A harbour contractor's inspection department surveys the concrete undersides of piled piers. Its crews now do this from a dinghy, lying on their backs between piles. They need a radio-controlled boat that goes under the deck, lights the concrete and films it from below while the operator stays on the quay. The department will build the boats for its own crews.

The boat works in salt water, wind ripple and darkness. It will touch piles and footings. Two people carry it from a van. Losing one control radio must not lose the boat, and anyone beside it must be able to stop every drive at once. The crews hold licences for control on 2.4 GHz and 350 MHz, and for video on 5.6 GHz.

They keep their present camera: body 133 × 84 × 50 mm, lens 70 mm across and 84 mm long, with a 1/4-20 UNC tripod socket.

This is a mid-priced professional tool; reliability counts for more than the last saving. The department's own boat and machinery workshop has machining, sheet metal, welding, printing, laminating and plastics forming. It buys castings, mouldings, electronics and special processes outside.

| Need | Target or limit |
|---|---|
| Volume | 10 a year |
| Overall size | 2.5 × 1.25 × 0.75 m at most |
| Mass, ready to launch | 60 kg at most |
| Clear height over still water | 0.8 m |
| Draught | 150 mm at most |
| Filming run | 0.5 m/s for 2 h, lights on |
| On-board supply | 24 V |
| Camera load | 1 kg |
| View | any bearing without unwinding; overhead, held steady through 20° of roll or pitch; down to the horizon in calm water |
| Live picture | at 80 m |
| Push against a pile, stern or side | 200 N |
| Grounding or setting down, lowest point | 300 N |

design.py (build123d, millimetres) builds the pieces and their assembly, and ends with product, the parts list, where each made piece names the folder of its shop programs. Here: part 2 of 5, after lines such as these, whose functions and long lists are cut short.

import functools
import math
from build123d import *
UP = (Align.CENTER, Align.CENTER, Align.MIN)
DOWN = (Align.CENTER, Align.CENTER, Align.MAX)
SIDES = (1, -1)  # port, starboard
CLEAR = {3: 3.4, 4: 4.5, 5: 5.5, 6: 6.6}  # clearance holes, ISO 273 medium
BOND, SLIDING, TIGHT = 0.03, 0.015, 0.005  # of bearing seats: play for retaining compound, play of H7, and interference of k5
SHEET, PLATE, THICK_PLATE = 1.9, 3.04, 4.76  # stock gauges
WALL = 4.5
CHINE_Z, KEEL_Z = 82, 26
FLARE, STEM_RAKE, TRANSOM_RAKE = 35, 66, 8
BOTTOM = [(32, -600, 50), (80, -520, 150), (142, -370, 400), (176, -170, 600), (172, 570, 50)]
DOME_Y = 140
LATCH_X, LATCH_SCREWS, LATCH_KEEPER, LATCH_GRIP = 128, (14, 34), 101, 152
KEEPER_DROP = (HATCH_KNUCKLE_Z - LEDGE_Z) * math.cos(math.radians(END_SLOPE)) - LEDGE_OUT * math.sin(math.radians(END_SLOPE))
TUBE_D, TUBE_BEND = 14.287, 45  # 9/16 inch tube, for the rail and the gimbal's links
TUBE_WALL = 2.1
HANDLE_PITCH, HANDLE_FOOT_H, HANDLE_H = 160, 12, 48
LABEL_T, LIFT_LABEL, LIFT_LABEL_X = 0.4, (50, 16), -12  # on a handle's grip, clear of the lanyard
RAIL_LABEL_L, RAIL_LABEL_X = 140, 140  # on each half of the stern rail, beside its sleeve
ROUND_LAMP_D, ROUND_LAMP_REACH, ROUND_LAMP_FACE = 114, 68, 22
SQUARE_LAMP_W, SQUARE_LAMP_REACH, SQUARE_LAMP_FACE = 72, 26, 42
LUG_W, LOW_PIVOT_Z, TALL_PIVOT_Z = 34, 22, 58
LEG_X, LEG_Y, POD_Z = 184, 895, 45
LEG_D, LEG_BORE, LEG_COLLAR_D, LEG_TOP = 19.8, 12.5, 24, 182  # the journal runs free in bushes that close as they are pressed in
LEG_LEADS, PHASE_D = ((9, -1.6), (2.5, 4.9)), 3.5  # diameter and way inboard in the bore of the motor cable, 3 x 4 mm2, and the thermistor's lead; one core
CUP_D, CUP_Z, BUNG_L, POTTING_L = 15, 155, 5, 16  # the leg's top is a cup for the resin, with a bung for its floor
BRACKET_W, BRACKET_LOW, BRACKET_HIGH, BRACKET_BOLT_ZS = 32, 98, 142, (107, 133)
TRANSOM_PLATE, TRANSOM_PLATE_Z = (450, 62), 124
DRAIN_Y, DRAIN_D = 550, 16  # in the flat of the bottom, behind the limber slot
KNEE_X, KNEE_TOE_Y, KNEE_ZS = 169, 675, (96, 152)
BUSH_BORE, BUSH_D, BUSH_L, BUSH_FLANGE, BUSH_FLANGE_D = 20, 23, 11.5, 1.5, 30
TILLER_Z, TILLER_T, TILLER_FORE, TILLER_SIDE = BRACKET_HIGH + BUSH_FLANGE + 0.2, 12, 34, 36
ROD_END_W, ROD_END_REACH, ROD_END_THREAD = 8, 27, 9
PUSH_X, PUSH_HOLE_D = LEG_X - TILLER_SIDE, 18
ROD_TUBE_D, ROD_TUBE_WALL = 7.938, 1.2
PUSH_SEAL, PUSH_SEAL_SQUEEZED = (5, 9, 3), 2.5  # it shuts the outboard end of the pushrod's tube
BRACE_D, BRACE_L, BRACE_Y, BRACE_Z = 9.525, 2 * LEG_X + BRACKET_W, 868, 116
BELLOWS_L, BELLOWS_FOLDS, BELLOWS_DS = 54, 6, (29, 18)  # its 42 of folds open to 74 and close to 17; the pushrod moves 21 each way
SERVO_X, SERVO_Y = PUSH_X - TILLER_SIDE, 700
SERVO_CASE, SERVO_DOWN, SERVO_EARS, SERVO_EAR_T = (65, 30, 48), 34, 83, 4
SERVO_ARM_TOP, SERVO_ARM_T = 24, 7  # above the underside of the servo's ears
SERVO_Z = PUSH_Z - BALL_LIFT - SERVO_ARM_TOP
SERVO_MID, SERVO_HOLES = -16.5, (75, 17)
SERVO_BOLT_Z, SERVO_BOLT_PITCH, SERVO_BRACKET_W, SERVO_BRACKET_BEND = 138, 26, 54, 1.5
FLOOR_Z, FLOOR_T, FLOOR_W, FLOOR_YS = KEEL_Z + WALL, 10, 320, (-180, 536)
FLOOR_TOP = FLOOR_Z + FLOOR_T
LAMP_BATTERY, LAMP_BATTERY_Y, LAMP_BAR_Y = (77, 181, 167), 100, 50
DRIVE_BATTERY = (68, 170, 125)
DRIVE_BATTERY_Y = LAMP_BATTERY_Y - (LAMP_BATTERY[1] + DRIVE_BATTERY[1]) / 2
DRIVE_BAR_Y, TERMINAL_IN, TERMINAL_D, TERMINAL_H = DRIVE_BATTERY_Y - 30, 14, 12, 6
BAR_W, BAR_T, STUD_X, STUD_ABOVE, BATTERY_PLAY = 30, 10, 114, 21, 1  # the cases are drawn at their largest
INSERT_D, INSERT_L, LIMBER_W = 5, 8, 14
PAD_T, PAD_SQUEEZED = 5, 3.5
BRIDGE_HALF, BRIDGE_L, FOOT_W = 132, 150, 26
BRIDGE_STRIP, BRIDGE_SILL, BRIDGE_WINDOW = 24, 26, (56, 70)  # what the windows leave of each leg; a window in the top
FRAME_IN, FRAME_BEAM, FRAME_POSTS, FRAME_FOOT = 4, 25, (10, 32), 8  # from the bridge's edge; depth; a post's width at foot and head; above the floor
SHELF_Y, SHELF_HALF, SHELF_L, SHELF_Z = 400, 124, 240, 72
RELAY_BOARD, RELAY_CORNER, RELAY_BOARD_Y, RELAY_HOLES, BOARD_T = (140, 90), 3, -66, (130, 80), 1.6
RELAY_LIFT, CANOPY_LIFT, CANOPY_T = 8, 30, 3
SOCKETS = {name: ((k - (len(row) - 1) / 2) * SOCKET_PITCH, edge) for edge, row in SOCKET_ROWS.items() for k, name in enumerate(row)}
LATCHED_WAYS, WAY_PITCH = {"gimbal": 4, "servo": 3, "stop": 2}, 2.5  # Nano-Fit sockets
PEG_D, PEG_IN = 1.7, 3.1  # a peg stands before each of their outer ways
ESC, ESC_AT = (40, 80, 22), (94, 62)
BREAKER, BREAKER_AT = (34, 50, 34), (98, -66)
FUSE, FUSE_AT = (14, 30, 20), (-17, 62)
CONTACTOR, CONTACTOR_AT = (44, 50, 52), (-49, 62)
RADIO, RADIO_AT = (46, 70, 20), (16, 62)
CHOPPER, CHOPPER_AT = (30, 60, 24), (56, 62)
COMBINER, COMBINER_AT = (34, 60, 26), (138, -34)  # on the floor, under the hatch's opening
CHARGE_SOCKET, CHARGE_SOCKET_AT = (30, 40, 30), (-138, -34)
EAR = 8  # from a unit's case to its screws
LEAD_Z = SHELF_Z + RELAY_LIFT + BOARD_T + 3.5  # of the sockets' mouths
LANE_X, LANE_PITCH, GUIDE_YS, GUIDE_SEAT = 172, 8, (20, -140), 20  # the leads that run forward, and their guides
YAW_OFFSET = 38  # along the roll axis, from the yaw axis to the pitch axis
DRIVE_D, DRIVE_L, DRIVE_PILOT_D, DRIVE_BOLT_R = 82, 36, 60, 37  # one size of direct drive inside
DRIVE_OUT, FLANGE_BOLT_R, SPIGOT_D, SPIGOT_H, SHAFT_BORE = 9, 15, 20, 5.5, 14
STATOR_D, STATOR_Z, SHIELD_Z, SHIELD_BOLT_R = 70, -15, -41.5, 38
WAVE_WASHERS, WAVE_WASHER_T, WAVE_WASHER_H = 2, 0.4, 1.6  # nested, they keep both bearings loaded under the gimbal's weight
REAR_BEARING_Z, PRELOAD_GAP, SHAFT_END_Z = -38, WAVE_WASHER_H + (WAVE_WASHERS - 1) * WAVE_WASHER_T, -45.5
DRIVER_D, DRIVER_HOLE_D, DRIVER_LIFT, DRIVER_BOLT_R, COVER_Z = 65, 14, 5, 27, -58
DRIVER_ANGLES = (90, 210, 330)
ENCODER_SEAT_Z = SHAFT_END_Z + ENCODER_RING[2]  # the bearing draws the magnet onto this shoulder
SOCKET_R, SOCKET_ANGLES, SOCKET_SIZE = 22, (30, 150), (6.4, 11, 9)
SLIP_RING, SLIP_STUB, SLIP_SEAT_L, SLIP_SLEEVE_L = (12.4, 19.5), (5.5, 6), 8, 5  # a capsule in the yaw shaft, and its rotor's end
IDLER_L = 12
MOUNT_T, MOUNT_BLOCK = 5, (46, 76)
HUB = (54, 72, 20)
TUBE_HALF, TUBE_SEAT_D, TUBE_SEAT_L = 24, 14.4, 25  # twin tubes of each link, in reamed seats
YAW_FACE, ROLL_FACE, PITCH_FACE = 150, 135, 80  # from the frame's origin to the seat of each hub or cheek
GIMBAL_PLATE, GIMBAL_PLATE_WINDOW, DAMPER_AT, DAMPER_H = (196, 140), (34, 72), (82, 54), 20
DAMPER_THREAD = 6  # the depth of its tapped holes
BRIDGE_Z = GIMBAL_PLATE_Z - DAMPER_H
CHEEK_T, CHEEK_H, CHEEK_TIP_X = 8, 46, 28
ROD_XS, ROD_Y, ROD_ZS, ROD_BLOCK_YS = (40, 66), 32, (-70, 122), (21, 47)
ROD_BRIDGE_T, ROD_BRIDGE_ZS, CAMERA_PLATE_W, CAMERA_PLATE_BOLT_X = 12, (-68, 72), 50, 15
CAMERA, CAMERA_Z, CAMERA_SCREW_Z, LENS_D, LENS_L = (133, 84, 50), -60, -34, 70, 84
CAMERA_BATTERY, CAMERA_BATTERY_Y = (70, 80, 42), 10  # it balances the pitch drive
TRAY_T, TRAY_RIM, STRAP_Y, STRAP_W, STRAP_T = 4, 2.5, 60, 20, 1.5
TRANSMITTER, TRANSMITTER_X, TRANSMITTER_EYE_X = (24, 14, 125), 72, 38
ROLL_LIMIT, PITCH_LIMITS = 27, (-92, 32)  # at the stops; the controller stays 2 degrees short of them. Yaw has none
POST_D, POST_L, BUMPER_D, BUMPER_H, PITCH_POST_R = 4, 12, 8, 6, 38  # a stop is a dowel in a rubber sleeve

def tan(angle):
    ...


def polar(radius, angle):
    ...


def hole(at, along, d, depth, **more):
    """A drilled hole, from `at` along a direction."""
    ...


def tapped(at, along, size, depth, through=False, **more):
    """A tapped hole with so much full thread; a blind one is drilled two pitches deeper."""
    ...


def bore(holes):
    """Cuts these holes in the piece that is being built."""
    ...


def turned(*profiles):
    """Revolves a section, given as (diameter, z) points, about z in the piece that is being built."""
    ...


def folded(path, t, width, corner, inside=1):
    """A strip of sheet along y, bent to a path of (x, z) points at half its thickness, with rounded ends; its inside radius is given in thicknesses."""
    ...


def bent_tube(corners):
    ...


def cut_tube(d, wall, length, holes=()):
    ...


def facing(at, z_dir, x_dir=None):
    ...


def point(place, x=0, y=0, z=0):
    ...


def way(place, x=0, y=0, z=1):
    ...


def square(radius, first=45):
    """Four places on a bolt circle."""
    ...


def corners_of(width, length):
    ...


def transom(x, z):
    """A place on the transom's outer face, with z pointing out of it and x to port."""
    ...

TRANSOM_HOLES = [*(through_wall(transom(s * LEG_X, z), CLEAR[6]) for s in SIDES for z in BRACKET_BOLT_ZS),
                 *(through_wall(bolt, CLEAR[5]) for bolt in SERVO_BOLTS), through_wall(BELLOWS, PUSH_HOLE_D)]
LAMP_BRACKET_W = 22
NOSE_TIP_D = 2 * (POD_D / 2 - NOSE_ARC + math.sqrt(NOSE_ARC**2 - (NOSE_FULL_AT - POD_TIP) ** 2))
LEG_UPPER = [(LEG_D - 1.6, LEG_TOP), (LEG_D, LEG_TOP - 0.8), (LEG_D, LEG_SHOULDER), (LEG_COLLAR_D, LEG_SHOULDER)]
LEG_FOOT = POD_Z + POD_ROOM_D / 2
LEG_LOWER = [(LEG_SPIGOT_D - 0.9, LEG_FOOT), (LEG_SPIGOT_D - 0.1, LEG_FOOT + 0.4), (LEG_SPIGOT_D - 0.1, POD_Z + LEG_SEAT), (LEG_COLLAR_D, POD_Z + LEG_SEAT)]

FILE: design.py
LEG_MOUTH = [(LEG_BORE + 3, LEG_FOOT), (LEG_BORE, LEG_FOOT + 2.5)]  # eased for the leads
LEG_CUP = [(CUP_D + 1, LEG_TOP), (CUP_D, LEG_TOP - 0.8), (CUP_D, CUP_Z), (LEG_BORE, CUP_Z)]
LEG_FLAT, LEG_FLAT_L = 9.3, 8  # for the tiller's set screw


def make_leg():
    with BuildPart() as leg:
        turned(LEG_UPPER, LEG_LOWER[::-1], LEG_MOUTH, LEG_CUP[::-1])
        with Locations((0, LEG_FLAT, TILLER_Z + TILLER_T / 2)):
            Box(LEG_D, 3, LEG_FLAT_L, align=(Align.CENTER, Align.MIN, Align.CENTER), mode=Mode.SUBTRACT)
    return leg.part


LEG_BRACKET_HOLES = [hole((0, LEG_Y, BRACKET_HIGH), (0, 0, -1), BUSH_D - 0.5, BRACKET_HIGH - BRACKET_LOW + 2, ream=BUSH_D, countersink=BUSH_D + 1),
                     *(tapped(transom(0, z).position, way(transom(0, z)), 6, 14, countersink=10.4) for z in BRACKET_BOLT_ZS),  # for an O-ring 6 x 1.5
                     hole((BRACKET_W / 2, BRACE_Y, BRACE_Z), (-1, 0, 0), 9.7, BRACKET_W + 2),
                     tapped((0, BRACE_Y, BRACKET_LOW), (0, 0, 1), 4, 15, through=True)]
BRACKET_WINDOW = (834, 120, 44, 25, 7)  # y, z, length, height, corner


def make_leg_bracket():
    tip = LEG_Y + BRACKET_W / 2
    with BuildPart() as bracket:
        with BuildSketch(Plane.YZ) as side:
            Polygon((transom(0, BRACKET_LOW).position.Y, BRACKET_LOW), (tip, BRACKET_LOW), (tip, BRACKET_HIGH),
                    (transom(0, BRACKET_HIGH).position.Y, BRACKET_HIGH), align=None)
            fillet(side.vertices(), 1.5)
            with Locations(BRACKET_WINDOW[:2]):
                RectangleRounded(*BRACKET_WINDOW[2:], mode=Mode.SUBTRACT)
        extrude(amount=BRACKET_W / 2, both=True)
        bore(LEG_BRACKET_HOLES)
    return bracket.part


TRANSOM_PLATE_PLACE = transom(0, TRANSOM_PLATE_Z) * Pos(0, 0, -WALL - THICK_PLATE)
TRANSOM_T = WALL + THICK_PLATE


def make_transom_plate():
    """Bonded over the flat of the transom, it ties both leg brackets and the servo together, and spreads a knock on a skeg."""
    with BuildPart() as plate:
        with BuildSketch():
            RectangleRounded(*TRANSOM_PLATE, 10)
            for h in TRANSOM_HOLES:
                at = Plane(TRANSOM_PLATE_PLACE).to_local_coords(Vector(h["at"]))
                with Locations((at.X, at.Y)):
                    Circle(h["d"] / 2, mode=Mode.SUBTRACT)
        extrude(amount=THICK_PLATE)
    return plate.part


def make_transom_knee():
    """Its x and y are the boat's y and z. Beside each leg bracket, it props the transom plate on the hull's bottom."""
    chine_z, keel = CHINE_Z + 0.85 * WALL, Vector(BOTTOM[-1][1], FLOOR_Z)
    chine = Vector(transom(0, chine_z).position.Y - WALL / math.cos(math.radians(TRANSOM_RAKE)), chine_z)
    toe, heel = (keel + (chine - keel) * (y - keel.X) / (chine.X - keel.X) for y in (KNEE_TOE_Y, chine.X - 16))
    low, high = (Vector(*tuple(point(transom(0, z), z=-TRANSOM_T))[1:]) for z in KNEE_ZS)
    with BuildPart() as knee:
        with BuildSketch():
            Polygon(toe, heel, low, high, high - Vector(10, 0), toe + Vector(0, 8), align=None)
        extrude(amount=FLOOR_T)
    return knee.part


TILLER_HUB_R, TILLER_BORE = 18, 19.9
TILLER_ENDS = [(0, -TILLER_FORE), (-TILLER_SIDE, 0)]
TILLER_HOLES = [hole((0, 0, TILLER_T), (0, 0, -1), TILLER_BORE - 0.4, TILLER_T + 2, ream=TILLER_BORE, countersink=TILLER_BORE + 0.8),
                *(tapped((*end, TILLER_T), (0, 0, -1), 5, TILLER_T, through=True) for end in TILLER_ENDS),
                tapped((0, TILLER_HUB_R, TILLER_T / 2), (0, -1, 0), 6, 9, through=True)]


def make_tiller():
    with BuildPart() as tiller:
        with BuildSketch() as shape:
            Circle(TILLER_HUB_R)
            for end in TILLER_ENDS:
                SlotCenterPoint((end[0] / 2, end[1] / 2), end, 14)
            fillet(shape.vertices().filter_by(lambda v: abs(math.hypot(v.X, v.Y) - TILLER_HUB_R) < 0.01 and 6.9 < min(abs(v.X), abs(v.Y))), 5.5)
        extrude(amount=TILLER_T)
        bore(TILLER_HOLES)
    return tiller.part


PUSH_L, TIE_L = LEG_Y - SERVO_Y, 2 * LEG_X  # between the balls
PUSH_TUBE_L = PUSH_L - 2 * ROD_END_REACH - PUSH_SEAL_SQUEEZED


def make_pushrod_tube():
    return cut_tube(ROD_TUBE_D, ROD_TUBE_WALL, PUSH_TUBE_L)


def make_tie_rod_tube():
    return cut_tube(ROD_TUBE_D, ROD_TUBE_WALL, TIE_L - 2 * ROD_END_REACH)


def make_brace():
    return cut_tube(BRACE_D, TUBE_WALL, BRACE_L)


def inside_transom(z):
    """Mid-thickness of a plate on the transom plate, aft of the servo's axis, and above its ears."""
    at = point(transom(0, z), z=-TRANSOM_T - THICK_PLATE / 2)
    return at.Y - SERVO_Y, at.Z - SERVO_Z


SERVO_BRACKET_KNEE = inside_transom(SERVO_Z)[0] - (inside_transom(SERVO_Z)[1] + THICK_PLATE / 2) * tan(TRANSOM_RAKE)
SERVO_BRACKET_PATH = [(SERVO_MID - SERVO_EARS / 2 - 4, -THICK_PLATE / 2), (SERVO_BRACKET_KNEE, -THICK_PLATE / 2), inside_transom(SERVO_BOLT_Z + 11)]
SERVO_SCREWS = [(SERVO_MID + x, y) for x, y in corners_of(*SERVO_HOLES)]
SERVO_BRACKET_HOLES = [tapped((*at, 0), (0, 0, -1), 4, THICK_PLATE, through=True) for at in SERVO_SCREWS]


def make_servo_bracket():
    """Its x points aft from the servo's axis."""
    with BuildPart() as bracket:
        add(folded(SERVO_BRACKET_PATH, THICK_PLATE, SERVO_BRACKET_W, 4, SERVO_BRACKET_BEND))
        with BuildSketch():
            with Locations((SERVO_MID, 0)):
                RectangleRounded(SERVO_CASE[0] + 0.6, SERVO_CASE[1] + 0.6, 0.8)
        extrude(amount=-THICK_PLATE, mode=Mode.SUBTRACT)
        x, z = inside_transom(SERVO_BOLT_Z)
        with Locations(*[facing((x, s * SERVO_BOLT_PITCH / 2, z), (1, 0, -tan(TRANSOM_RAKE))) for s in SIDES]):
            Cylinder(CLEAR[5] / 2, 2 * THICK_PLATE, mode=Mode.SUBTRACT)
        bore(SERVO_BRACKET_HOLES)
    return bracket.part


# ---------------------------------------------------------------- inside the hull

# size, y, count, turn, and y of the bar
BANKS = {"Lamp": (LAMP_BATTERY, LAMP_BATTERY_Y, 2, 180, LAMP_BAR_Y), "Drive": (DRIVE_BATTERY, DRIVE_BATTERY_Y, 3, 0, DRIVE_BAR_Y)}
BRIDGE_FEET = corners_of(2 * BRIDGE_HALF + FOOT_W + 6, BRIDGE_L - 30)
SHELF_FEET = corners_of(2 * SHELF_HALF + FOOT_W + 8, SHELF_L - 40)
FLOOR_UNITS = [("Pack combiner", COMBINER, COMBINER_AT), ("Charge socket", CHARGE_SOCKET, CHARGE_SOCKET_AT)]
FLOOR_HOLES = [*(hole((s * STUD_X, bank[-1], FLOOR_T), (0, 0, -1), INSERT_D, FLOOR_T + 2) for bank in BANKS.values() for s in SIDES),
               *(tapped((x, middle + y, FLOOR_T), (0, 0, -1), 4, FLOOR_T, through=True) for middle, feet in ((DOME_Y, BRIDGE_FEET), (SHELF_Y, SHELF_FEET)) for x, y in feet),
               *(tapped((x, y + s * (size[1] / 2 + EAR), FLOOR_T), (0, 0, -1), 3, FLOOR_T, through=True) for _, size, (x, y) in FLOOR_UNITS for s in SIDES)]


def make_floor():
    """One window locates all the batteries, the other leaves a bilge under the shelf; a limber slot leads both aft to the drain. The cable guides stand in its notches."""
    bilge_from, bilge_to = LAMP_BATTERY_Y + LAMP_BATTERY[1] / 2 + 18, FLOOR_YS[1] - 18
    with BuildPart() as floor:
        with BuildSketch():
            with Locations((0, sum(FLOOR_YS) / 2)):
                RectangleRounded(FLOOR_W, FLOOR_YS[1] - FLOOR_YS[0], 20)
            for (w, length, _), y, count, *_ in BANKS.values():
                with Locations((0, y)):
                    Rectangle(count * w + BATTERY_PLAY, length + BATTERY_PLAY, mode=Mode.SUBTRACT)
            with Locations((0, (bilge_from + bilge_to) / 2)):
                RectangleRounded(2 * SHELF_HALF - 4, bilge_to - bilge_from, 20, mode=Mode.SUBTRACT)
            Rectangle(LIMBER_W, FLOOR_YS[1], align=(Align.CENTER, Align.MIN), mode=Mode.SUBTRACT)
            with Locations(*[(s * FLOOR_W / 2, y) for s in SIDES for y in GUIDE_YS]):
                Rectangle(2 * GUIDE_SEAT, FLOOR_T + 0.2, mode=Mode.SUBTRACT)
        extrude(amount=FLOOR_T)
        bore(FLOOR_HOLES)
    return floor.part


def make_cable_guide():
    """Its x and y are the boat's x and z. The leads slip in through the slit."""
    foot, middle, top = FLOOR_W / 2 - GUIDE_SEAT, LANE_X + 2.5 * LANE_PITCH, LEAD_Z + 12
    with BuildPart() as guide:
        with BuildSketch() as shape:
            Polygon((foot, FLOOR_Z), (foot + GUIDE_SEAT, FLOOR_Z), (middle + 32, LEAD_Z - 12), (middle + 32, top), (middle - 32, top), (foot, FLOOR_TOP + 6), align=None)
            fillet(shape.vertices().filter_by(lambda v: v.Y > FLOOR_Z + 1), 6)
            with Locations((middle, LEAD_Z)):
                SlotOverall(52, 11, mode=Mode.SUBTRACT)
            with Locations((middle + LANE_PITCH, top)):
                Rectangle(4.5, 2 * (top - LEAD_Z), mode=Mode.SUBTRACT)
        extrude(amount=FLOOR_T)
    return guide.part


BAR_HOLES = [hole((s * STUD_X, 0, BAR_T), (0, 0, -1), CLEAR[4], BAR_T + 2) for s in SIDES]


def make_battery_bar():
    """It is an insulator, for it lies and is handled beside live terminals."""
    with BuildPart() as bar:
        with BuildSketch():
            RectangleRounded(2 * STUD_X + 18, BAR_W, 5)
        extrude(amount=BAR_T)
        bore(BAR_HOLES)
    return bar.part


def make_battery_pad():
    """Under its bar, it presses on every battery of a bank whatever their heights."""
    with BuildPart() as pad:
        with BuildSketch():
            RectangleRounded(2 * STUD_X - 20, BAR_W - 2, 4)
        extrude(amount=PAD_T)
    return pad.part


def hat(half, high, foot):
    """A top hat whose feet stand on z = 0."""
    side = [(half + foot, PLATE / 2), (half, PLATE / 2), (half, high - PLATE / 2)]
    return [(-x, z) for x, z in side] + side[::-1]


BRIDGE_H, SHELF_H = BRIDGE_Z - FLOOR_TOP, SHELF_Z - FLOOR_TOP
BRIDGE_PATH, SHELF_PATH = hat(BRIDGE_HALF, BRIDGE_H, FOOT_W), hat(SHELF_HALF, SHELF_H, FOOT_W + 4)
DAMPERS = corners_of(2 * DAMPER_AT[0], 2 * DAMPER_AT[1])


def make_gimbal_bridge():
    with BuildPart() as bridge:
        add(folded(BRIDGE_PATH, PLATE, BRIDGE_L, 6))
        with BuildSketch():
            Circle(DRIVE_D / 2 + 9)
            with Locations(*[(s * (BRIDGE_HALF - 14 - BRIDGE_WINDOW[0] / 2), 0) for s in SIDES]):
                RectangleRounded(*BRIDGE_WINDOW, 12)
            with Locations(*DAMPERS):
                Circle(CLEAR[6] / 2)
            with Locations(*BRIDGE_FEET):
                Circle(CLEAR[4] / 2)
        extrude(amount=BRIDGE_H, mode=Mode.SUBTRACT)
        with BuildSketch(Plane.YZ):
            with Locations((0, BRIDGE_H / 2)):
                RectangleRounded(BRIDGE_L - 2 * BRIDGE_STRIP, BRIDGE_H - 2 * BRIDGE_SILL, 20)
        extrude(amount=BRIDGE_HALF + PLATE, both=True, mode=Mode.SUBTRACT)
    return bridge.part


def make_bridge_frame():
    """Welded into each end of the bridge, it is the web that keeps top and legs square. Its x and y are the boat's x and z; the batteries slide through it."""
    side, top, (foot, head) = BRIDGE_HALF - PLATE / 2 - 0.1, BRIDGE_H - PLATE, FRAME_POSTS
    half = [(side - head, top - FRAME_BEAM), (side - foot, FRAME_FOOT), (side, FRAME_FOOT), (side, top)]
    with BuildPart() as frame:
        with BuildSketch() as shape:
            Polygon(*half, *((-x, y) for x, y in half[::-1]), align=None)
            fillet(shape.vertices().group_by(Axis.Y)[1], 20)
            chamfer(shape.vertices().group_by(Axis.Y)[-1], PLATE + 1)  # clear of the bends
        extrude(amount=SHEET)
    return frame.part


SHELF_UNITS = [*(("Speed controller", ESC, (s * ESC_AT[0], ESC_AT[1])) for s in SIDES), ("Fuse holder", FUSE, FUSE_AT),
               ("Drive breaker", BREAKER, BREAKER_AT), ("Service breaker", BREAKER, (-BREAKER_AT[0], BREAKER_AT[1])),
               ("Contactor", CONTACTOR, CONTACTOR_AT), ("Emergency receiver", RADIO, RADIO_AT), ("Brake chopper", CHOPPER, CHOPPER_AT)]
RELAY_SCREWS = corners_of(*RELAY_HOLES)
SHELF_HOLES = [*(tapped((x, y + s * (size[1] / 2 + EAR), SHELF_H), (0, 0, -1), 3, PLATE, through=True) for _, size, (x, y) in SHELF_UNITS for s in SIDES),
               *(tapped((x, RELAY_BOARD_Y + y, SHELF_H), (0, 0, -1), 3, PLATE, through=True) for x, y in RELAY_SCREWS)]


def make_shelf():
    """It keeps the electrics above the bilge and spreads the heat of speed controllers and brake chopper."""
    with BuildPart() as shelf:
        add(folded(SHELF_PATH, PLATE, SHELF_L, 6))
        with Locations(*SHELF_FEET):
            Hole(CLEAR[4] / 2)
        bore(SHELF_HOLES)
    return shelf.part


def board_plate(thickness, margin=0):
    with BuildPart() as plate:
        with BuildSketch():
            RectangleRounded(RELAY_BOARD[0] + 2 * margin, RELAY_BOARD[1] + 2 * margin, RELAY_CORNER + margin)
            with Locations(*RELAY_SCREWS):
                Circle(1.6, mode=Mode.SUBTRACT)
        extrude(amount=thickness)
    return plate.part


def make_relay_board():
    with BuildPart() as board:
        add(board_plate(BOARD_T))
        with Locations(*[(SOCKETS[name][0] + s * (ways - 1) * WAY_PITCH / 2, RELAY_BOARD[1] / 2 - PEG_IN) for name, ways in LATCHED_WAYS.items() for s in SIDES]):
            Hole(PEG_D / 2)
    return board.part


def make_canopy():
    """It keeps drips from the hatch off the relay board."""
    return board_plate(CANOPY_T, 6)


# ---------------------------------------------------------------- gimbal; a drive's z points to its output, from its mounting face


def drive_outside(length):
    return [(DRIVE_PILOT_D - 1, 2), (DRIVE_PILOT_D - 0.04, 1.5), (DRIVE_PILOT_D - 0.04, 0), (DRIVE_D - 1, 0), (DRIVE_D, -0.5), (DRIVE_D, 0.5 - length), (DRIVE_D - 1, -length)]


FRONT_SEAT = [(53, -7.5), (52 + BOND, -7), (52 + BOND, 0), (48.5, 0), (48.5, 2)]  # for a 6808 bearing
DRIVE_INSIDE = [(STATOR_D + 1, -DRIVE_L), (STATOR_D + 0.05, 0.5 - DRIVE_L), (STATOR_D + 0.05, STATOR_Z), (67, STATOR_Z), (67, -7.5), *FRONT_SEAT]
IDLER_INSIDE = [(64, -IDLER_L), (64, -7.5), *FRONT_SEAT]
DRIVE_SCREWS, SHIELD_SCREWS = square(DRIVE_BOLT_R, 60), square(SHIELD_BOLT_R, 0)
DRIVE_HOLES = [*(tapped((*at, 0), (0, 0, -1), 4, 9) for at in DRIVE_SCREWS), *(tapped((*at, -DRIVE_L), (0, 0, 1), 3, 8) for at in SHIELD_SCREWS)]
TRAY_SCREWS = [polar(DRIVE_BOLT_R, angle) for angle in (0, 180, 270)]
IDLER_HOLES = [tapped((*at, 0), (0, 0, -1), 4, IDLER_L, through=True) for at in DRIVE_SCREWS + TRAY_SCREWS]


def make_drive_housing():
    with BuildPart() as housing:
        turned(drive_outside(DRIVE_L), DRIVE_INSIDE)
        bore(DRIVE_HOLES)
    return housing.part


def make_idler_housing():
    with BuildPart() as housing:
        turned(drive_outside(IDLER_L), IDLER_INSIDE)
        bore(IDLER_HOLES)
    return housing.part


ROTOR_ZS = (STATOR_Z + 2, STATOR_Z - 12)
# Seats for a 6808 bearing, the rotor, a 6804 bearing and the encoder ring
SHAFT_FRONT = [(SPIGOT_D - 1, DRIVE_OUT + SPIGOT_H), (SPIGOT_D - 0.03, DRIVE_OUT + SPIGOT_H - 0.5), (SPIGOT_D - 0.03, DRIVE_OUT), (39, DRIVE_OUT), (40 - BOND, DRIVE_OUT - 0.5), (40 - BOND, -7), (43, -7)]
SHAFT_REAR = [(17, SHAFT_END_Z), (18 - BOND, SHAFT_END_Z + 0.5), (18 - BOND, ENCODER_SEAT_Z), (19.5, ENCODER_SEAT_Z), (20 - BOND, ENCODER_SEAT_Z + 0.5),
              (20 - BOND, REAR_BEARING_Z + 7), (23.5, REAR_BEARING_Z + 7), (23.5, ROTOR_ZS[1]),
              (39, ROTOR_ZS[1]), (39.97, ROTOR_ZS[1] + 0.5), (39.97, ROTOR_ZS[0]), (43, ROTOR_ZS[0])]
IDLER_SHAFT_END = -10
SHAFT_HOLES = [tapped((*at, DRIVE_OUT), (0, 0, -1), 4, 11.5) for at in square(FLANGE_BOLT_R)]


def make_drive_shaft():
    with BuildPart() as shaft:
        turned(SHAFT_FRONT, SHAFT_REAR[::-1], [(SHAFT_BORE, SHAFT_END_Z), (SHAFT_BORE, DRIVE_OUT + SPIGOT_H)])
        bore(SHAFT_HOLES)
    return shaft.part


def make_idler_shaft():
    with BuildPart() as shaft:
        turned(SHAFT_FRONT, [(43, IDLER_SHAFT_END), (SHAFT_BORE, IDLER_SHAFT_END), (SHAFT_BORE, DRIVE_OUT + SPIGOT_H)])
        bore(SHAFT_HOLES)
    return shaft.part


SHIELD_FACE_Z, SHIELD_BOSS_D, SHIELD_BOSS_Z = 4 - DRIVE_L, 40, REAR_BEARING_Z + 7
SHIELD_OUTSIDE = [(SHIELD_BOSS_D, SHIELD_BOSS_Z), (SHIELD_BOSS_D + 2, SHIELD_FACE_Z), (STATOR_D - 1, SHIELD_FACE_Z), (STATOR_D, SHIELD_FACE_Z - 0.5),
                  (STATOR_D, -DRIVE_L), (DRIVE_D - 1, -DRIVE_L), (DRIVE_D, -DRIVE_L - 0.5), (DRIVE_D, SHIELD_Z)]
# Sliding seat for a 6804 bearing and its wave washers
SHIELD_INSIDE = [(33, SHIELD_BOSS_Z), (32 + SLIDING, SHIELD_BOSS_Z - 0.5), (32 + SLIDING, REAR_BEARING_Z - PRELOAD_GAP), (28, REAR_BEARING_Z - PRELOAD_GAP), (28, SHIELD_Z)]
DRIVER_SCREWS = [polar(DRIVER_BOLT_R, angle) for angle in DRIVER_ANGLES]
PHASE_LEAD = (0, -28)
SHIELD_HOLES = [*(hole((*at, SHIELD_Z), (0, 0, 1), CLEAR[3], 7) for at in SHIELD_SCREWS), hole((*PHASE_LEAD, SHIELD_Z), (0, 0, 1), 7, 11),
                *(tapped((*at, SHIELD_Z), (0, 0, 1), 3, SHIELD_FACE_Z - SHIELD_Z, through=True) for at in DRIVER_SCREWS)]


def make_drive_shield():
    with BuildPart() as shield:
        turned(SHIELD_OUTSIDE, SHIELD_INSIDE[::-1])
        bore(SHIELD_HOLES)
    return shield.part


def make_driver_board():
    """Its parts face away from the motor, but for the encoder chip."""
    with BuildPart() as board:
        with BuildSketch():
            Circle(DRIVER_D / 2)
            Circle(DRIVER_HOLE_D / 2, mode=Mode.SUBTRACT)
            with Locations(*DRIVER_SCREWS):
                Circle(1.6, mode=Mode.SUBTRACT)
        extrude(amount=BOARD_T)
    return board.part


COVER_H = SHIELD_Z - COVER_Z


def make_drive_cover():
    """Its z points away from the motor. Three bosses clamp the driver board; the bus plugs go through two windows. Its collar guides the bus, or holds the slip ring."""
    with BuildPart() as cover:
        Cylinder(35, COVER_H, align=UP)
        chamfer(cover.edges().sort_by(Axis.Z)[-1], 1.2)
        Cylinder(33.2, COVER_H - 2, align=UP, mode=Mode.SUBTRACT)
        with Locations(*[(*at, DRIVER_LIFT + BOARD_T) for at in DRIVER_SCREWS]):
            Cylinder(3.5, COVER_H - DRIVER_LIFT - BOARD_T - 1, align=UP)
            Cylinder(CLEAR[3] / 2, COVER_H, align=UP, mode=Mode.SUBTRACT)
        with Locations((0, 0, COVER_H)):
            Cylinder(SLIP_RING[0] / 2 + 1.8, SLIP_SEAT_L, align=DOWN)
            CounterSinkHole(SLIP_RING[0] / 2 + 0.15, SLIP_RING[0] / 2 + 0.8, SLIP_SEAT_L, 90)
        with Locations(*[Rot(0, 0, angle) * Pos(SOCKET_R, 0, COVER_H) for angle in SOCKET_ANGLES]):
            Box(SOCKET_SIZE[0] + 3, SOCKET_SIZE[1] + 3, 5, mode=Mode.SUBTRACT)
    return cover.part


def post_hole(at, thick):
    return hole((*at, thick), (0, 0, -1), POST_D - 0.2, thick + 2, ream=POST_D, countersink=POST_D + 0.6)


def make_gimbal_plate():
    with BuildPart() as plate:
        with BuildSketch():
            RectangleRounded(*GIMBAL_PLATE, 16)
            Circle(DRIVE_PILOT_D / 2 + 0.15, mode=Mode.SUBTRACT)
            with Locations(*DRIVE_SCREWS):
                Circle(CLEAR[4] / 2, mode=Mode.SUBTRACT)
            with Locations(*DAMPERS):
                Circle(CLEAR[6] / 2, mode=Mode.SUBTRACT)
            with Locations(*[(s * (GIMBAL_PLATE[0] / 2 - 12 - GIMBAL_PLATE_WINDOW[0] / 2), 0) for s in SIDES]):
                RectangleRounded(*GIMBAL_PLATE_WINDOW, 12, mode=Mode.SUBTRACT)
        extrude(amount=THICK_PLATE)
    return plate.part


def tube_seat(at, along, depth):
    return hole(at, along, TUBE_SEAT_D - 0.4, depth, ream=TUBE_SEAT_D, countersink=TUBE_SEAT_D + 1)


HUB_SET_XS = (-14, 14)
HUB_HOLES = [hole((0, 0, 0), (0, 0, 1), 19.5, HUB[2] + 2, ream=SPIGOT_D, countersink=SPIGOT_D + 0.6),
             *(hole((*at, HUB[2]), (0, 0, -1), CLEAR[4], HUB[2] + 2) for at in square(FLANGE_BOLT_R)),
             *(tube_seat((HUB[0] / 2, s * TUBE_HALF, HUB[2] / 2), (-1, 0, 0), HUB[0] + 2) for s in SIDES),
             *(tapped((x, s * HUB[1] / 2, HUB[2] / 2), (0, -s, 0), 4, 6, through=True) for s in SIDES for x in HUB_SET_XS)]


def make_link_hub():
    with BuildPart() as hub:
        with BuildSketch():
            RectangleRounded(*HUB[:2], 3)
        extrude(amount=HUB[2])
        bore(HUB_HOLES)
    return hub.part


MOUNT_TUBE_Z = MOUNT_T - HUB[2] / 2
MOUNT_SET_Y = 13 - MOUNT_BLOCK[1]
MOUNT_HOLES = [*(hole((*at, MOUNT_T), (0, 0, -1), CLEAR[4], MOUNT_T + 2) for at in DRIVE_SCREWS),
               *(tube_seat((s * TUBE_HALF, -MOUNT_BLOCK[1], MOUNT_TUBE_Z), (0, 1, 0), TUBE_SEAT_L) for s in SIDES),
               *(tapped((s * HUB[1] / 2, MOUNT_SET_Y, MOUNT_TUBE_Z), (-s, 0, 0), 4, 6, through=True) for s in SIDES)]

# One post stops the roll hub's end face both ways; two stop the edges of the cradle's cheek
ROLL_POST = ((HUB[0] + BUMPER_D) / 2 / math.cos(math.radians(ROLL_LIMIT)), 0)
PITCH_POST_LEAD = math.degrees(math.asin((CHEEK_H + BUMPER_D) / 2 / PITCH_POST_R))
PITCH_POSTS = [polar(PITCH_POST_R, 90 + limit + math.copysign(PITCH_POST_LEAD, limit)) for limit in PITCH_LIMITS]
MOUNT_POST_HOLES = [post_hole(at, MOUNT_T) for at in (ROLL_POST, *PITCH_POSTS)]


def make_drive_mount():
    """A ring for a drive's face, on a block that takes the ends of two tubes."""
    with BuildPart() as mount:
        with BuildSketch() as shape:
            Circle(DRIVE_D / 2 + 2)
            Rectangle(HUB[1], MOUNT_BLOCK[1], align=(Align.CENTER, Align.MAX))
            fillet(shape.vertices().filter_by(lambda v: -30 < v.Y < -10), 12)
            fillet(shape.vertices().group_by(Axis.Y)[0], 3)
        extrude(amount=MOUNT_T)
        extrude(shape.sketch, amount=MOUNT_T - HUB[2])
        with Locations((0, -MOUNT_BLOCK[0], 0)):
            Box(2 * DRIVE_D, 2 * DRIVE_D, HUB[2], align=(Align.CENTER, Align.MIN, Align.MAX), mode=Mode.SUBTRACT)
        Hole(DRIVE_PILOT_D / 2)
        bore(MOUNT_HOLES + MOUNT_POST_HOLES)
    return mount.part


TUBE_OUT = DRIVE_OUT - MOUNT_TUBE_Z  # from an output flange to the tubes that carry its drive
TUBE_END = MOUNT_BLOCK[1] - TUBE_SEAT_L
YAW_TUBE = [((0, HUB[0] / 2 - YAW_OFFSET, HUB[2] / 2 - YAW_FACE), 0), ((0, -ROLL_FACE - TUBE_OUT, HUB[2] / 2 - YAW_FACE), TUBE_BEND), ((0, -ROLL_FACE - TUBE_OUT, -TUBE_END), 0)]
FORK_TUBE = [((0.5, HUB[2] / 2 - ROLL_FACE, 0), 0), ((PITCH_FACE + TUBE_OUT, HUB[2] / 2 - ROLL_FACE, 0), TUBE_BEND), ((PITCH_FACE + TUBE_OUT, -TUBE_END, 0), 0)]


def make_yaw_tube():
    return bent_tube(YAW_TUBE)


def make_fork_tube():
    return bent_tube(FORK_TUBE)


CHEEK_HOLES = [hole((PITCH_FACE, 0, 0), (-1, 0, 0), 19.5, CHEEK_T + 2, ream=SPIGOT_D, countersink=SPIGOT_D + 0.6),
               *(hole((PITCH_FACE, *at), (-1, 0, 0), CLEAR[4], CHEEK_T + 2) for at in square(FLANGE_BOLT_R)),
               *(tube_seat((x, ROD_Y, CHEEK_H / 2), (0, 0, -1), CHEEK_H + 2) for x in ROD_XS),
               *(tapped((x, ROD_BLOCK_YS[1], 0), (0, -1, 0), 4, 9, through=True) for x in ROD_XS)]


def make_cradle_cheek():
    inner, (near, far) = PITCH_FACE - CHEEK_T, ROD_BLOCK_YS
    with BuildPart() as cheek:
        with BuildSketch() as shape:
            Polygon((PITCH_FACE, -CHEEK_H / 2), (PITCH_FACE, far), (CHEEK_TIP_X, far), (CHEEK_TIP_X, near), (inner, near), (inner, -CHEEK_H / 2), align=None)
            fillet(shape.vertices().sort_by_distance((inner, near, 0))[0], 6.8)
            fillet(shape.vertices().filter_by(lambda v: v.X in (PITCH_FACE, CHEEK_TIP_X) or v.Y < 0), 2)
        extrude(amount=CHEEK_H / 2, both=True)
        bore(CHEEK_HOLES)
    return cheek.part


ROD_BRIDGE_HOLES = [*(tube_seat((s * x, ROD_Y, ROD_BRIDGE_T), (0, 0, -1), ROD_BRIDGE_T + 2) for s in SIDES for x in ROD_XS),
                    *(hole((s * CAMERA_PLATE_BOLT_X, ROD_BLOCK_YS[1], ROD_BRIDGE_T / 2), (0, -1, 0), CLEAR[4], 28) for s in SIDES),
                    *(tapped((s * PITCH_FACE, ROD_Y, ROD_BRIDGE_T / 2), (-s, 0, 0), 4, 8, through=True) for s in SIDES)]


def make_rod_bridge():
    with BuildPart() as bridge:
        with BuildSketch():
            with Locations((0, sum(ROD_BLOCK_YS) / 2)):
                RectangleRounded(2 * PITCH_FACE, ROD_BLOCK_YS[1] - ROD_BLOCK_YS[0], 4)
        extrude(amount=ROD_BRIDGE_T)
        bore(ROD_BRIDGE_HOLES)
    return bridge.part


def make_cradle_rod():
    return cut_tube(TUBE_D, TUBE_WALL, ROD_ZS[1] - ROD_ZS[0])


CAMERA_PLATE_BOLTS = [(s * CAMERA_PLATE_BOLT_X, z + ROD_BRIDGE_T / 2) for z in ROD_BRIDGE_ZS for s in SIDES]
CAMERA_PLATE_HOLES = [tapped((*at, THICK_PLATE), (0, 0, -1), 4, THICK_PLATE, through=True) for at in CAMERA_PLATE_BOLTS]

def make_camera_plate():
    with BuildPart() as plate:
        with BuildSketch():
            with Locations((0, (sum(ROD_BRIDGE_ZS) + ROD_BRIDGE_T) / 2)):
                RectangleRounded(CAMERA_PLATE_W, ROD_BRIDGE_ZS[1] - ROD_BRIDGE_ZS[0] + ROD_BRIDGE_T + 4, 4)
            with Locations((0, CAMERA_SCREW_Z)):
                Circle(3.4, mode=Mode.SUBTRACT)  # for the 1/4-20 UNC tripod screw
            with Locations((0, 34)):
                RectangleRounded(26, 64, 8, mode=Mode.SUBTRACT)
        extrude(amount=THICK_PLATE)
        bore(CAMERA_PLATE_HOLES)
    return plate.part


CAMERA_BATTERY_AT = (0, CAMERA_BATTERY_Y + CAMERA_BATTERY[1] / 2)


def make_battery_tray():
    """It is screwed to the idler's back. Its rim locates the camera's battery, and is notched for the strap."""
    w, length, _ = CAMERA_BATTERY
    with BuildPart() as tray:
        Cylinder(DRIVE_D / 2 + 2, TRAY_T, align=UP)
        with BuildSketch():
            with Locations(CAMERA_BATTERY_AT):
                RectangleRounded(w + 1 + 2 * TRAY_RIM, length + 1 + 2 * TRAY_RIM, 8.5 + TRAY_RIM)
        extrude(amount=TRAY_T + 7)
        with BuildSketch(Plane.XY.offset(TRAY_T)):
            with Locations(CAMERA_BATTERY_AT):
                RectangleRounded(w + 1, length + 1, 8.5)
        extrude(amount=7, mode=Mode.SUBTRACT)
        with Locations(*[(s * (w / 2 + 5), STRAP_Y, 0) for s in SIDES]):
            Box(10, STRAP_W + 2, TRAY_T + 7, align=UP, mode=Mode.SUBTRACT)
        Hole(SHAFT_BORE / 2 - 0.5)
        with Locations(*TRAY_SCREWS):
            Hole(CLEAR[4] / 2)
    return tray.part


TRANSMITTER_Z = 14  # its foot, above the fork's upper tube


def make_transmitter_holder():
    """An eye on the fork's tube, with a cup for the transmitter's foot."""
    out, (w, deep, _) = TRANSMITTER_X - TRANSMITTER_EYE_X, TRANSMITTER
    with BuildPart() as holder:
        Cylinder(TUBE_D / 2 + 3.5, 16, rotation=(0, 90, 0))
        Box(16, 12, TRANSMITTER_Z, align=UP)
        with Locations((-8, 0, TRANSMITTER_Z - 4)):
            Box(out + 8, 12, 6, align=(Align.MIN, Align.CENTER, Align.MIN))
        with Locations((out, 0, TRANSMITTER_Z - 4)):
            Box(w + 5, deep + 5, 32, align=UP)
        with Locations((out, 0, TRANSMITTER_Z)):
            Box(w + 0.4, deep + 0.4, 32, align=UP, mode=Mode.SUBTRACT)
        Cylinder(TUBE_D / 2 + 0.15, 16, rotation=(0, 90, 0), mode=Mode.SUBTRACT)
    return holder.part


# ---------------------------------------------------------------- standard parts

KEY = {3: 2.5, 4: 3, 5: 4, 6: 5}
CAP_HEAD = {3: 5.5, 4: 7, 5: 8.5, 6: 10}
BUTTON_HEAD = {3: (5.7, 1.65), 4: (7.6, 2.2), 5: (9.5, 2.75), 6: (10.5, 3.3)}
LOCK_NUT = {4: (7, 3.2, 5), 5: (8, 4.7, 6.2), 6: (10, 5.2, 7), 8: (13, 6.8, 9.2)}  # across flats, hexagon, height


def shank(d, length):
    return [(0, -length), (0.8 * d, -length), (d, 0.12 * d - length)]


def hexagon(z, across_flats, height, mode=Mode.ADD):
    with BuildSketch(Plane.XY.offset(z)) as section:
        RegularPolygon(across_flats / 2, 6, major_radius=False)
    extrude(section.sketch, amount=height, mode=mode)


def make_cap_screw(d, length):
    with BuildPart() as screw:
        turned(shank(d, length), [(d, 0), (CAP_HEAD[d], 0), (CAP_HEAD[d], 0.9 * d), (CAP_HEAD[d] - 0.2 * d, d), (0, d)])
        hexagon(d, KEY[d], -0.55 * d, Mode.SUBTRACT)
    return screw.part


def make_button_screw(d, length):
    head, high = BUTTON_HEAD[d]
    with BuildPart() as screw:
        turned(shank(d, length), [(d, 0), (head, 0), (head, 0.15 * high), (0.9 * head, 0.45 * high), (0.68 * head, 0.8 * high), (0.45 * head, high), (0, high)])
        hexagon(high, KEY[d] * 0.8, -0.6 * high, Mode.SUBTRACT)
    return screw.part


def make_countersunk_screw(d, length):
    with BuildPart() as screw:
        turned(shank(d, length), [(d, -0.62 * d), (2.24 * d, 0), (0, 0)])
        hexagon(0, KEY[d] * 0.8, -0.44 * d, Mode.SUBTRACT)
    return screw.part


def make_set_screw(d, length):
    with BuildPart() as screw:
        turned(shank(d, length), [(d, 0), (0, 0)])
        hexagon(0, d / 2, -0.4 * length, Mode.SUBTRACT)
    return screw.part


def make_lock_nut(d):
    flats, body, high = LOCK_NUT[d]
    with BuildPart() as nut:
        hexagon(0, flats, body)
        with Locations((0, 0, body)):
            Cone(0.47 * flats, 0.4 * flats, high - body, align=UP)
        Hole(d / 2)
    return nut.part


def make_wing_nut():
    with BuildPart() as nut:
        with BuildSketch(Plane.XZ):
            Polygon((0, 1.8), (3.6, 1.8), (7.8, 5), (10, 9.2), (6.8, 10.4), (3, 5.2), (0, 5.2), align=None)
            mirror(about=Plane.YZ)
        extrude(amount=0.8, both=True)
        Cone(4, 3.2, 5.2, align=UP)
        Hole(2)
    return nut.part


def make_insert():
    with BuildPart() as insert:
        Cylinder(INSERT_D / 2, INSERT_L, align=DOWN)
        Hole(2)
    return insert.part


def make_washer(bore_d, d, thick):
    return cut_tube(d, (d - bore_d) / 2, thick)


def make_wave_washer():
    """Its three waves stand 3 high when free."""
    wave = (WAVE_WASHER_H - WAVE_WASHER_T) / 2
    rims = [Edge.make_spline([(*polar(d / 2, a), wave + polar(wave, 3 * a)[0]) for a in range(0, 360, 10)], periodic=True) for d in (26.4, 31.6)]
    with BuildPart() as washer:
        extrude(Face.make_surface_from_curves(*rims), amount=WAVE_WASHER_T, dir=(0, 0, 1))
    return washer.part


def make_stud(d, length):
    with BuildPart() as stud:
        Cylinder(d / 2, length, align=DOWN)
    return stud.part


def make_dowel(d, length):
    with BuildPart() as dowel:
        Cylinder(d / 2, length, align=UP)
        chamfer(dowel.edges().filter_by(GeomType.CIRCLE), 0.1 * d)
    return dowel.part


def raceway(d, width):
    return [(d, 0.3 * width), (d - 0.2 * width, width / 2), (d, 0.7 * width)]


def make_inner_ring(bore_d, d, width):
    land = bore_d + 0.32 * (d - bore_d)
    with BuildPart() as ring:
        turned([(bore_d, width), (bore_d, 0), (land, 0)], raceway(land, width), [(land, width)])
    return ring.part


def make_outer_ring(bore_d, d, width):
    lip, land = bore_d + 0.32 * (d - bore_d) + 0.1, d - 0.32 * (d - bore_d)
    with BuildPart() as ring:
        turned([(land, 0), (d, 0), (d, width), (land, width), (land, width - 0.3), (lip, width - 0.3)], raceway(lip, width)[::-1], [(lip, 0.3), (land, 0.3)])
    return ring.part


def make_o_ring(bore_d, cord):
    with BuildPart() as ring:
        Torus((bore_d + cord) / 2, cord / 2)
    return ring.part


def make_shaft_seal():
    with BuildPart() as seal:
        turned([(19.2, 0), (19.2, 7), (9.6, 7), (9.6, 6), (12, 4.5), (9.4, 3), (9.4, 2), (13, 1), (14, 5), (17, 5), (17, 0)])  # as sold, before it is fitted
    return seal.part


def make_bush():
    """Its flange stands on z = 0."""
    with BuildPart() as bush:
        turned([(BUSH_BORE, BUSH_FLANGE), (BUSH_FLANGE_D, BUSH_FLANGE), (BUSH_FLANGE_D, 0), (BUSH_D + 0.08, 0),
                (BUSH_D + 0.08, BUSH_FLANGE - BUSH_L), (BUSH_BORE, BUSH_FLANGE - BUSH_L)])
    return bush.part


def make_hub_bush():
    """It keeps the bus cable off the edge of a hub's bore. Its flange stands on z = 0."""
    with BuildPart() as bush:
        turned([(18.5, 1), (22.5, 1), (22.5, 0), (SPIGOT_D - 0.1, 0), (SPIGOT_D - 0.1, -14), (17, -14), (17, 0)])
    return bush.part


def make_anode():
    """It seats on the bare flat of a pod's nose."""
    with BuildPart() as anode:
        turned(shank(6, 10), [(6, 0), (NOSE_TIP_D, 0), (NOSE_TIP_D, 4), (18, 10), (0, 10)])
        hexagon(10, 5, -4, Mode.SUBTRACT)
    return anode.part


def make_drain_plug():
    """A socket through the bottom, with its plug screwed in from below. It ends flush inside, so that the bilge runs dry on a level keel."""
    with BuildPart() as plug:
        turned([(0, 0), (10, 0), (10, -WALL), (DRAIN_D - 1.2, -WALL), (DRAIN_D - 0.2, 0.5 - WALL), (DRAIN_D - 0.2, 0),
                (26, 0), (26, 1.5), (23, 3), (18, 3), (18, 5), (16, 6), (0, 6)])
        hexagon(6, 6, -4, Mode.SUBTRACT)
    return plug.part


def round_leads(d, length, grip=0):
    """A plug with a hole for each of a leg's two leads."""
    with BuildPart() as plug:
        Cylinder(d / 2, length, align=UP)
        for lead_d, x in LEG_LEADS:
            with Locations((x, 0)):
                Hole((lead_d - grip) / 2)
    return plug.part


def make_leg_bung():
    """It is pushed down the leads onto the step in the leg, and holds the resin until that has set."""
    return round_leads(CUP_D + 0.4, BUNG_L, 0.2)  # as sold; cup and leads together squeeze it by 11%


def make_potting():
    """It seals the leg's bore round both leads, and takes their pull."""
    return round_leads(CUP_D - 0.04, POTTING_L)


def make_gland():
    with BuildPart() as gland:
        turned([(0, -12), (12, -12), (12, 6), (15.6, 6), (15.6, 17), (14, 20), (11, 22), (0, 22)])
        hexagon(0, 15, 4)
        hexagon(6, 16, 8)
        Hole(3.5)
    return gland.part


def make_panel_nut(d, flats):
    with BuildPart() as nut:
        hexagon(0, flats, 5)
        Hole(d / 2)
    return nut.part


def make_blank_plug():
    with BuildPart() as plug:
        turned([(0, -10), (12, -10), (12, 0), (21, 0), (21, 1.5), (18, 3), (0, 3)])
        hexagon(3, 6, -3, Mode.SUBTRACT)
    return plug.part


def make_pillar(length, stud):
    """A hexagon pillar, tapped M3 at the top, with an M3 stud below."""
    with BuildPart() as pillar:
        hexagon(0, 5.5, length)
        Cylinder(1.5, stud, align=DOWN)
        with Locations((0, 0, length)):
            Hole(1.5, 6.5)
    return pillar.part


def make_damper():
    with BuildPart() as damper:
        turned([(0, 0), (20, 0), (20, 2), (18, DAMPER_H / 2), (20, DAMPER_H - 2), (20, DAMPER_H), (0, DAMPER_H)])
        with Locations((0, 0, DAMPER_H), Rot(180, 0, 0)):
            Hole(3, DAMPER_THREAD)
    return damper.part


def make_eye_bolt():
    with BuildPart() as bolt:
        turned(shank(6, 45), [(6, 0), (14, 0), (13, 3.5), (0, 3.5)])
        with Locations(Location((0, 0, 13), (90, 0, 0))):
            Torus(8.5, 2.5)
    return bolt.part


def make_tripod_screw():
    with BuildPart() as screw:
        turned(shank(6.35, 9.5), [(6.35, 0), (12, 0), (12, 3.5), (11, 4), (0, 4)])
        hexagon(4, 4, -2.5, Mode.SUBTRACT)
    return screw.part


# ---------------------------------------------------------------- units as sold


def make_stator(d, gap_d, stack, ends, rim):
    """The stack stands on z = 0, with the end windings above and below it."""
    with BuildPart() as stator:
        turned([(gap_d, 0), (gap_d + 2.6, 0), (gap_d + 2.6, -ends), (d - 2 * rim, -ends), (d - 2 * rim, 0), (d, 0),
                (d, stack), (d - 2 * rim, stack), (d - 2 * rim, stack + ends), (gap_d + 2.6, stack + ends), (gap_d + 2.6, stack), (gap_d, stack)])
        with Locations((0, 0, stack / 2)):
            with PolarLocations(gap_d / 2, 18):
                Box(2.4, 1.2, stack, mode=Mode.SUBTRACT)  # slot mouths
    return stator.part


def make_rotor(d, bore_d, length):
    with BuildPart() as rotor:
        add(make_washer(bore_d, d, length))
        with PolarLocations(d / 2, 20):
            Box(4, 0.5, length, align=UP, mode=Mode.SUBTRACT)  # between the magnets
    return rotor.part


def make_servo_case():
    top = SERVO_CASE[2] - SERVO_DOWN
    with BuildPart() as case:
        with Locations((SERVO_MID, 0, -SERVO_DOWN)):
            Box(*SERVO_CASE, align=UP)
        fillet(case.edges().filter_by(Axis.Z), 1.5)
        with BuildSketch():
            with Locations((SERVO_MID, 0)):
                RectangleRounded(SERVO_EARS, SERVO_CASE[1], 2)
            with Locations(*SERVO_SCREWS):
                Circle(CLEAR[4] / 2, mode=Mode.SUBTRACT)
        extrude(amount=SERVO_EAR_T)
        with Locations((0, 0, top)):
            Cylinder(9, 2, align=UP)
        with Locations((0, 0, top + 2)):
            Hole(4, 5)
    return case.part


def make_servo_output():
    """The splined shaft with its metal arm, which points along x."""
    with BuildPart() as output:
        with BuildSketch(Plane.XY.offset(SERVO_ARM_TOP)):
            Circle(9)
            SlotCenterPoint((TILLER_SIDE / 2, 0), (TILLER_SIDE, 0), 12)
            with Locations((TILLER_SIDE, 0)):
                Circle(2.5, mode=Mode.SUBTRACT)
        extrude(amount=-SERVO_ARM_T)
        with Locations((0, 0, SERVO_ARM_TOP - SERVO_ARM_T)):
            Cylinder(3.95, 5.6, align=DOWN)
    return output.part


def make_rod_end():
    """The ball's bore runs along y, the shank points to -z."""
    with BuildPart() as body:
        Cylinder(8, 6, rotation=(90, 0, 0))
        with Locations((0, 0, -ROD_END_REACH)):
            Cylinder(4.5, 20, align=UP)
        hexagon(-ROD_END_REACH, 9, 4)
        with Locations((0, 0, -ROD_END_REACH)):
            Cylinder(2.5, 11, align=UP, mode=Mode.SUBTRACT)
        Sphere(5.58, mode=Mode.SUBTRACT)
    return body.part


def make_rod_end_ball():
    with BuildPart() as ball:
        Sphere(5.55)
        Box(12, ROD_END_W, 12, mode=Mode.INTERSECT)
        Cylinder(2.5, ROD_END_W, rotation=(90, 0, 0), mode=Mode.SUBTRACT)
    return ball.part


def make_bellows():
    """Its flange is bonded to the transom, and its tip follows the pushrod."""
    cuff, grip = BELLOWS_L - 6, 0.96 * ROD_TUBE_D
    folds = [(BELLOWS_DS[k % 2], 6 + (cuff - 6) * k / (2 * BELLOWS_FOLDS - 1)) for k in range(2 * BELLOWS_FOLDS)]
    with BuildPart() as bellows:
        turned([(PUSH_HOLE_D + 1, 3), (PUSH_HOLE_D + 1, -3), (32, -3), (32, 3), (PUSH_HOLE_D + 4, 3)], folds,
               [(12, BELLOWS_L), (grip, BELLOWS_L), (grip, cuff + 1)], [(d - 3, z) for d, z in folds[::-1]])
        split(bisect_by=Plane((0, 0, 0), z_dir=(0, tan(TRANSOM_RAKE), 1)))
    return bellows.part


BOOT_L, BOOT_LEAN = 100, 16


def make_cable_boot():
    """Its cuff grips the leg's top, at z = 0; its ribbed tail leans forward."""
    ribs = [(25 - 0.3 * k - 3 * (k % 2), 10 + 5 * k) for k in range(18)]
    with BuildPart() as tail:
        turned([(0, 0), (22, 0)], ribs, [(16, BOOT_L), (0, BOOT_L)])
    with BuildPart() as boot:
        turned([(0, -22), (27, -22), (27, 8), (25, 10), (0, 10)])
        with Locations(Rot(BOOT_LEAN, 0, 0)):
            add(tail.part)
            with Locations((0, 0, -3)):
                Cylinder(LEG_BORE / 2, 2 * BOOT_L, align=UP, mode=Mode.SUBTRACT)
        Cylinder(0.48 * LEG_D, 22, align=DOWN, mode=Mode.SUBTRACT)
    return boot.part


PLUG_L, PLUG_STUB, SENSOR_PLUG_L, DECK_STUB = 78, 14, 44, 11


def make_motor_plug():
    """A bulkhead socket with its plug mated. The plug seals on one round cable; it has screw terminals, and comes off when a leg is drawn out."""
    with BuildPart() as plug:
        turned([(0, -PLUG_STUB), (20, -PLUG_STUB), (20, 0), (27, 0), (27, 3), (21, 3), (21, 10), (25, 10), (25, 28), (22, 30), (20, 56), (18, 60), (16, PLUG_L), (0, PLUG_L)])
    return plug.part


def make_sensor_plug():
    """The like for a thermistor's lead."""
    with BuildPart() as plug:
        turned([(0, 0), (15, 0), (15, 2), (11, 2), (11, 8), (13, 8), (13, 20), (11, 21), (10, 34), (6, SENSOR_PLUG_L), (0, SENSOR_PLUG_L)])
        deck_stub()
    return plug.part


def make_round_lamp():
    """Its pivot runs along x; the lamp lies toward y and shines along z."""
    face, d = ROUND_LAMP_FACE, ROUND_LAMP_D
    with BuildPart() as shell:
        turned([(0, -8), (56, -8), (d - 12, face - 14), (d, face - 12), (d, face), (d - 7, face), (d - 7, face - 5), (0, face - 5)])
        with BuildSketch(Plane.XZ) as fin:
            Polygon((14, -14), (30, -14), (d / 2 - 3, face - 13), (14, 0), align=None)
        for angle in range(0, 360, 20):
            extrude(fin.sketch.rotate(Axis.Z, angle), amount=1, both=True)
    with BuildPart() as lamp:
        with Locations((0, ROUND_LAMP_REACH, 0)):
            add(shell.part)
        with BuildSketch(Plane.YZ):
            Circle(9)
            Polygon((0, -9), (30, -2), (30, 9), (0, 9), align=None)
            Circle(CLEAR[6] / 2, mode=Mode.SUBTRACT)
        extrude(amount=LUG_W / 2, both=True)
    return lamp.part


def make_round_lens():
    with BuildPart() as lens:
        turned([(0, -5), (ROUND_LAMP_D - 7, -5), (ROUND_LAMP_D - 7, 0), (ROUND_LAMP_D - 20, 1), (0, 1)])
        with Locations((0, 0, 1), *[(*polar(32, 60 * k), 1) for k in range(6)]):
            Cone(8, 13, 2, align=DOWN, mode=Mode.SUBTRACT)  # a cup for each diode
    return lens.part


def make_square_lamp():
    face, w = SQUARE_LAMP_FACE, SQUARE_LAMP_W
    with BuildPart() as lamp:
        for z, size in ((8, w - 16), (face - 14, w)):
            with BuildSketch(Plane((0, SQUARE_LAMP_REACH, z))):
                RectangleRounded(size, size, 6)
        loft()
        extrude(lamp.faces().sort_by(Axis.Z)[-1], amount=11)
        with Locations((0, SQUARE_LAMP_REACH, 0)):
            with GridLocations(8, 0, 8, 1):
                Box(4, w, 20, align=UP, mode=Mode.SUBTRACT)  # between the fins
            with PolarLocations(w / 2, 4):
                with GridLocations(0, 8, 1, 8):
                    Box(7, 4, face - 8, align=UP, mode=Mode.SUBTRACT)  # which run up its sides as ribs
        with BuildSketch(Plane.YZ):
            Circle(9)
            Polygon((-9, 0), (9, 0), (9, 24), (-5, 24), align=None)
            Circle(CLEAR[6] / 2, mode=Mode.SUBTRACT)
        extrude(amount=LUG_W / 2, both=True)
        with Locations((LUG_W / 2, 0, 0), (-LUG_W / 2 - SHEET - 0.3, 0, 0)):
            Box(SHEET + 0.3, LAMP_BRACKET_W + 2, LAMP_BRACKET_W + 4, align=(Align.MIN, Align.CENTER, Align.CENTER), mode=Mode.SUBTRACT)
    return lamp.part


def make_square_lens():
    with BuildPart() as lens:
        with BuildSketch():
            RectangleRounded(SQUARE_LAMP_W, SQUARE_LAMP_W, 6)
        extrude(amount=-3)
        with Locations((0, 0, 0), *[(*polar(23, 45 * k), 0) for k in range(8)]):
            Cone(4, 8, 2, align=DOWN, mode=Mode.SUBTRACT)
        with BuildSketch():
            Circle(33.5)
            Circle(32, mode=Mode.SUBTRACT)
        extrude(amount=-0.8, mode=Mode.SUBTRACT)  # the reflector's rim
        with Locations(*corners_of(SQUARE_LAMP_W - 14, SQUARE_LAMP_W - 14)):
            Cone(3, 2.2, 1.2, align=UP)  # the heads of its screws
    return lens.part


def make_handle():
    half = HANDLE_PITCH / 2
    with BuildPart() as handle:
        with BuildSketch(Plane.XZ) as side:
            Polygon((half + 13, 0), (half + 13, HANDLE_FOOT_H), (half - 14, HANDLE_FOOT_H), (half - 26, HANDLE_H), (0, HANDLE_H),
                    (0, HANDLE_H - 15), (half - 36, HANDLE_H - 15), (half - 25, 0), align=None)
            fillet(side.vertices().filter_by(lambda v: v.Y == HANDLE_H and v.X > 1), 20)
            fillet(side.vertices().filter_by(lambda v: v.Y == HANDLE_H - 15 and v.X > 1), 9)
            mirror(about=Plane.YZ)
        extrude(amount=12, both=True)
        fillet([e for face in handle.faces().filter_by(Axis.Y) for e in face.edges() if e.center().Z > 1], 3)
        with Locations((half, 0, 0), (-half, 0, 0)):
            Hole(CLEAR[6] / 2)
    return handle.part


def make_lift_label():
    with BuildPart() as label:
        with BuildSketch():
            RectangleRounded(*LIFT_LABEL, 2)
        extrude(amount=LABEL_T)
    return label.part


def make_rail_label():
    """It covers the upper half of a tube. Its y points up."""
    with BuildPart() as label:
        with BuildSketch():
            Circle(TUBE_D / 2 + LABEL_T)
            Circle(TUBE_D / 2, mode=Mode.SUBTRACT)
            Rectangle(2 * TUBE_D, TUBE_D, align=(Align.CENTER, Align.MIN), mode=Mode.INTERSECT)
        extrude(amount=RAIL_LABEL_L / 2, both=True)
    return label.part


def make_latch():
    """A rubber T-handle, anchored on the hatch and stretched over its keeper; x runs down the slope."""
    first, second = LATCH_SCREWS
    with BuildPart() as latch:
        with BuildSketch(Plane.XY.offset(4)):
            SlotCenterPoint(((second + LATCH_KEEPER) / 2, 0), (LATCH_KEEPER, 0), 20)
            SlotCenterPoint(((LATCH_KEEPER + LATCH_GRIP) / 2, 0), (LATCH_GRIP, 0), 9)
            with Locations((LATCH_KEEPER, 0)):
                Circle(12)
            SlotCenterPoint(((second + LATCH_KEEPER) / 2, 0), (LATCH_KEEPER - 19, 0), 9, mode=Mode.SUBTRACT)
        extrude(amount=8)
        with BuildSketch(Plane.XY.offset(2)):
            with Locations((LATCH_GRIP, 0)):
                SlotOverall(46, 13, rotation=90)
        extrude(amount=12)
        with BuildSketch():
            with Locations(((first + second) / 2, 0)):
                RectangleRounded(second - first + 16, 22, 4)
        extrude(amount=12)
        with Locations((first, 0, 0), (second, 0, 0)):
            Hole(CLEAR[4] / 2)
        with Locations((LATCH_KEEPER, 0, 0)):
            Hole(5.5)
    return latch.part


KEEPER_H = KEEPER_DROP + 14.5
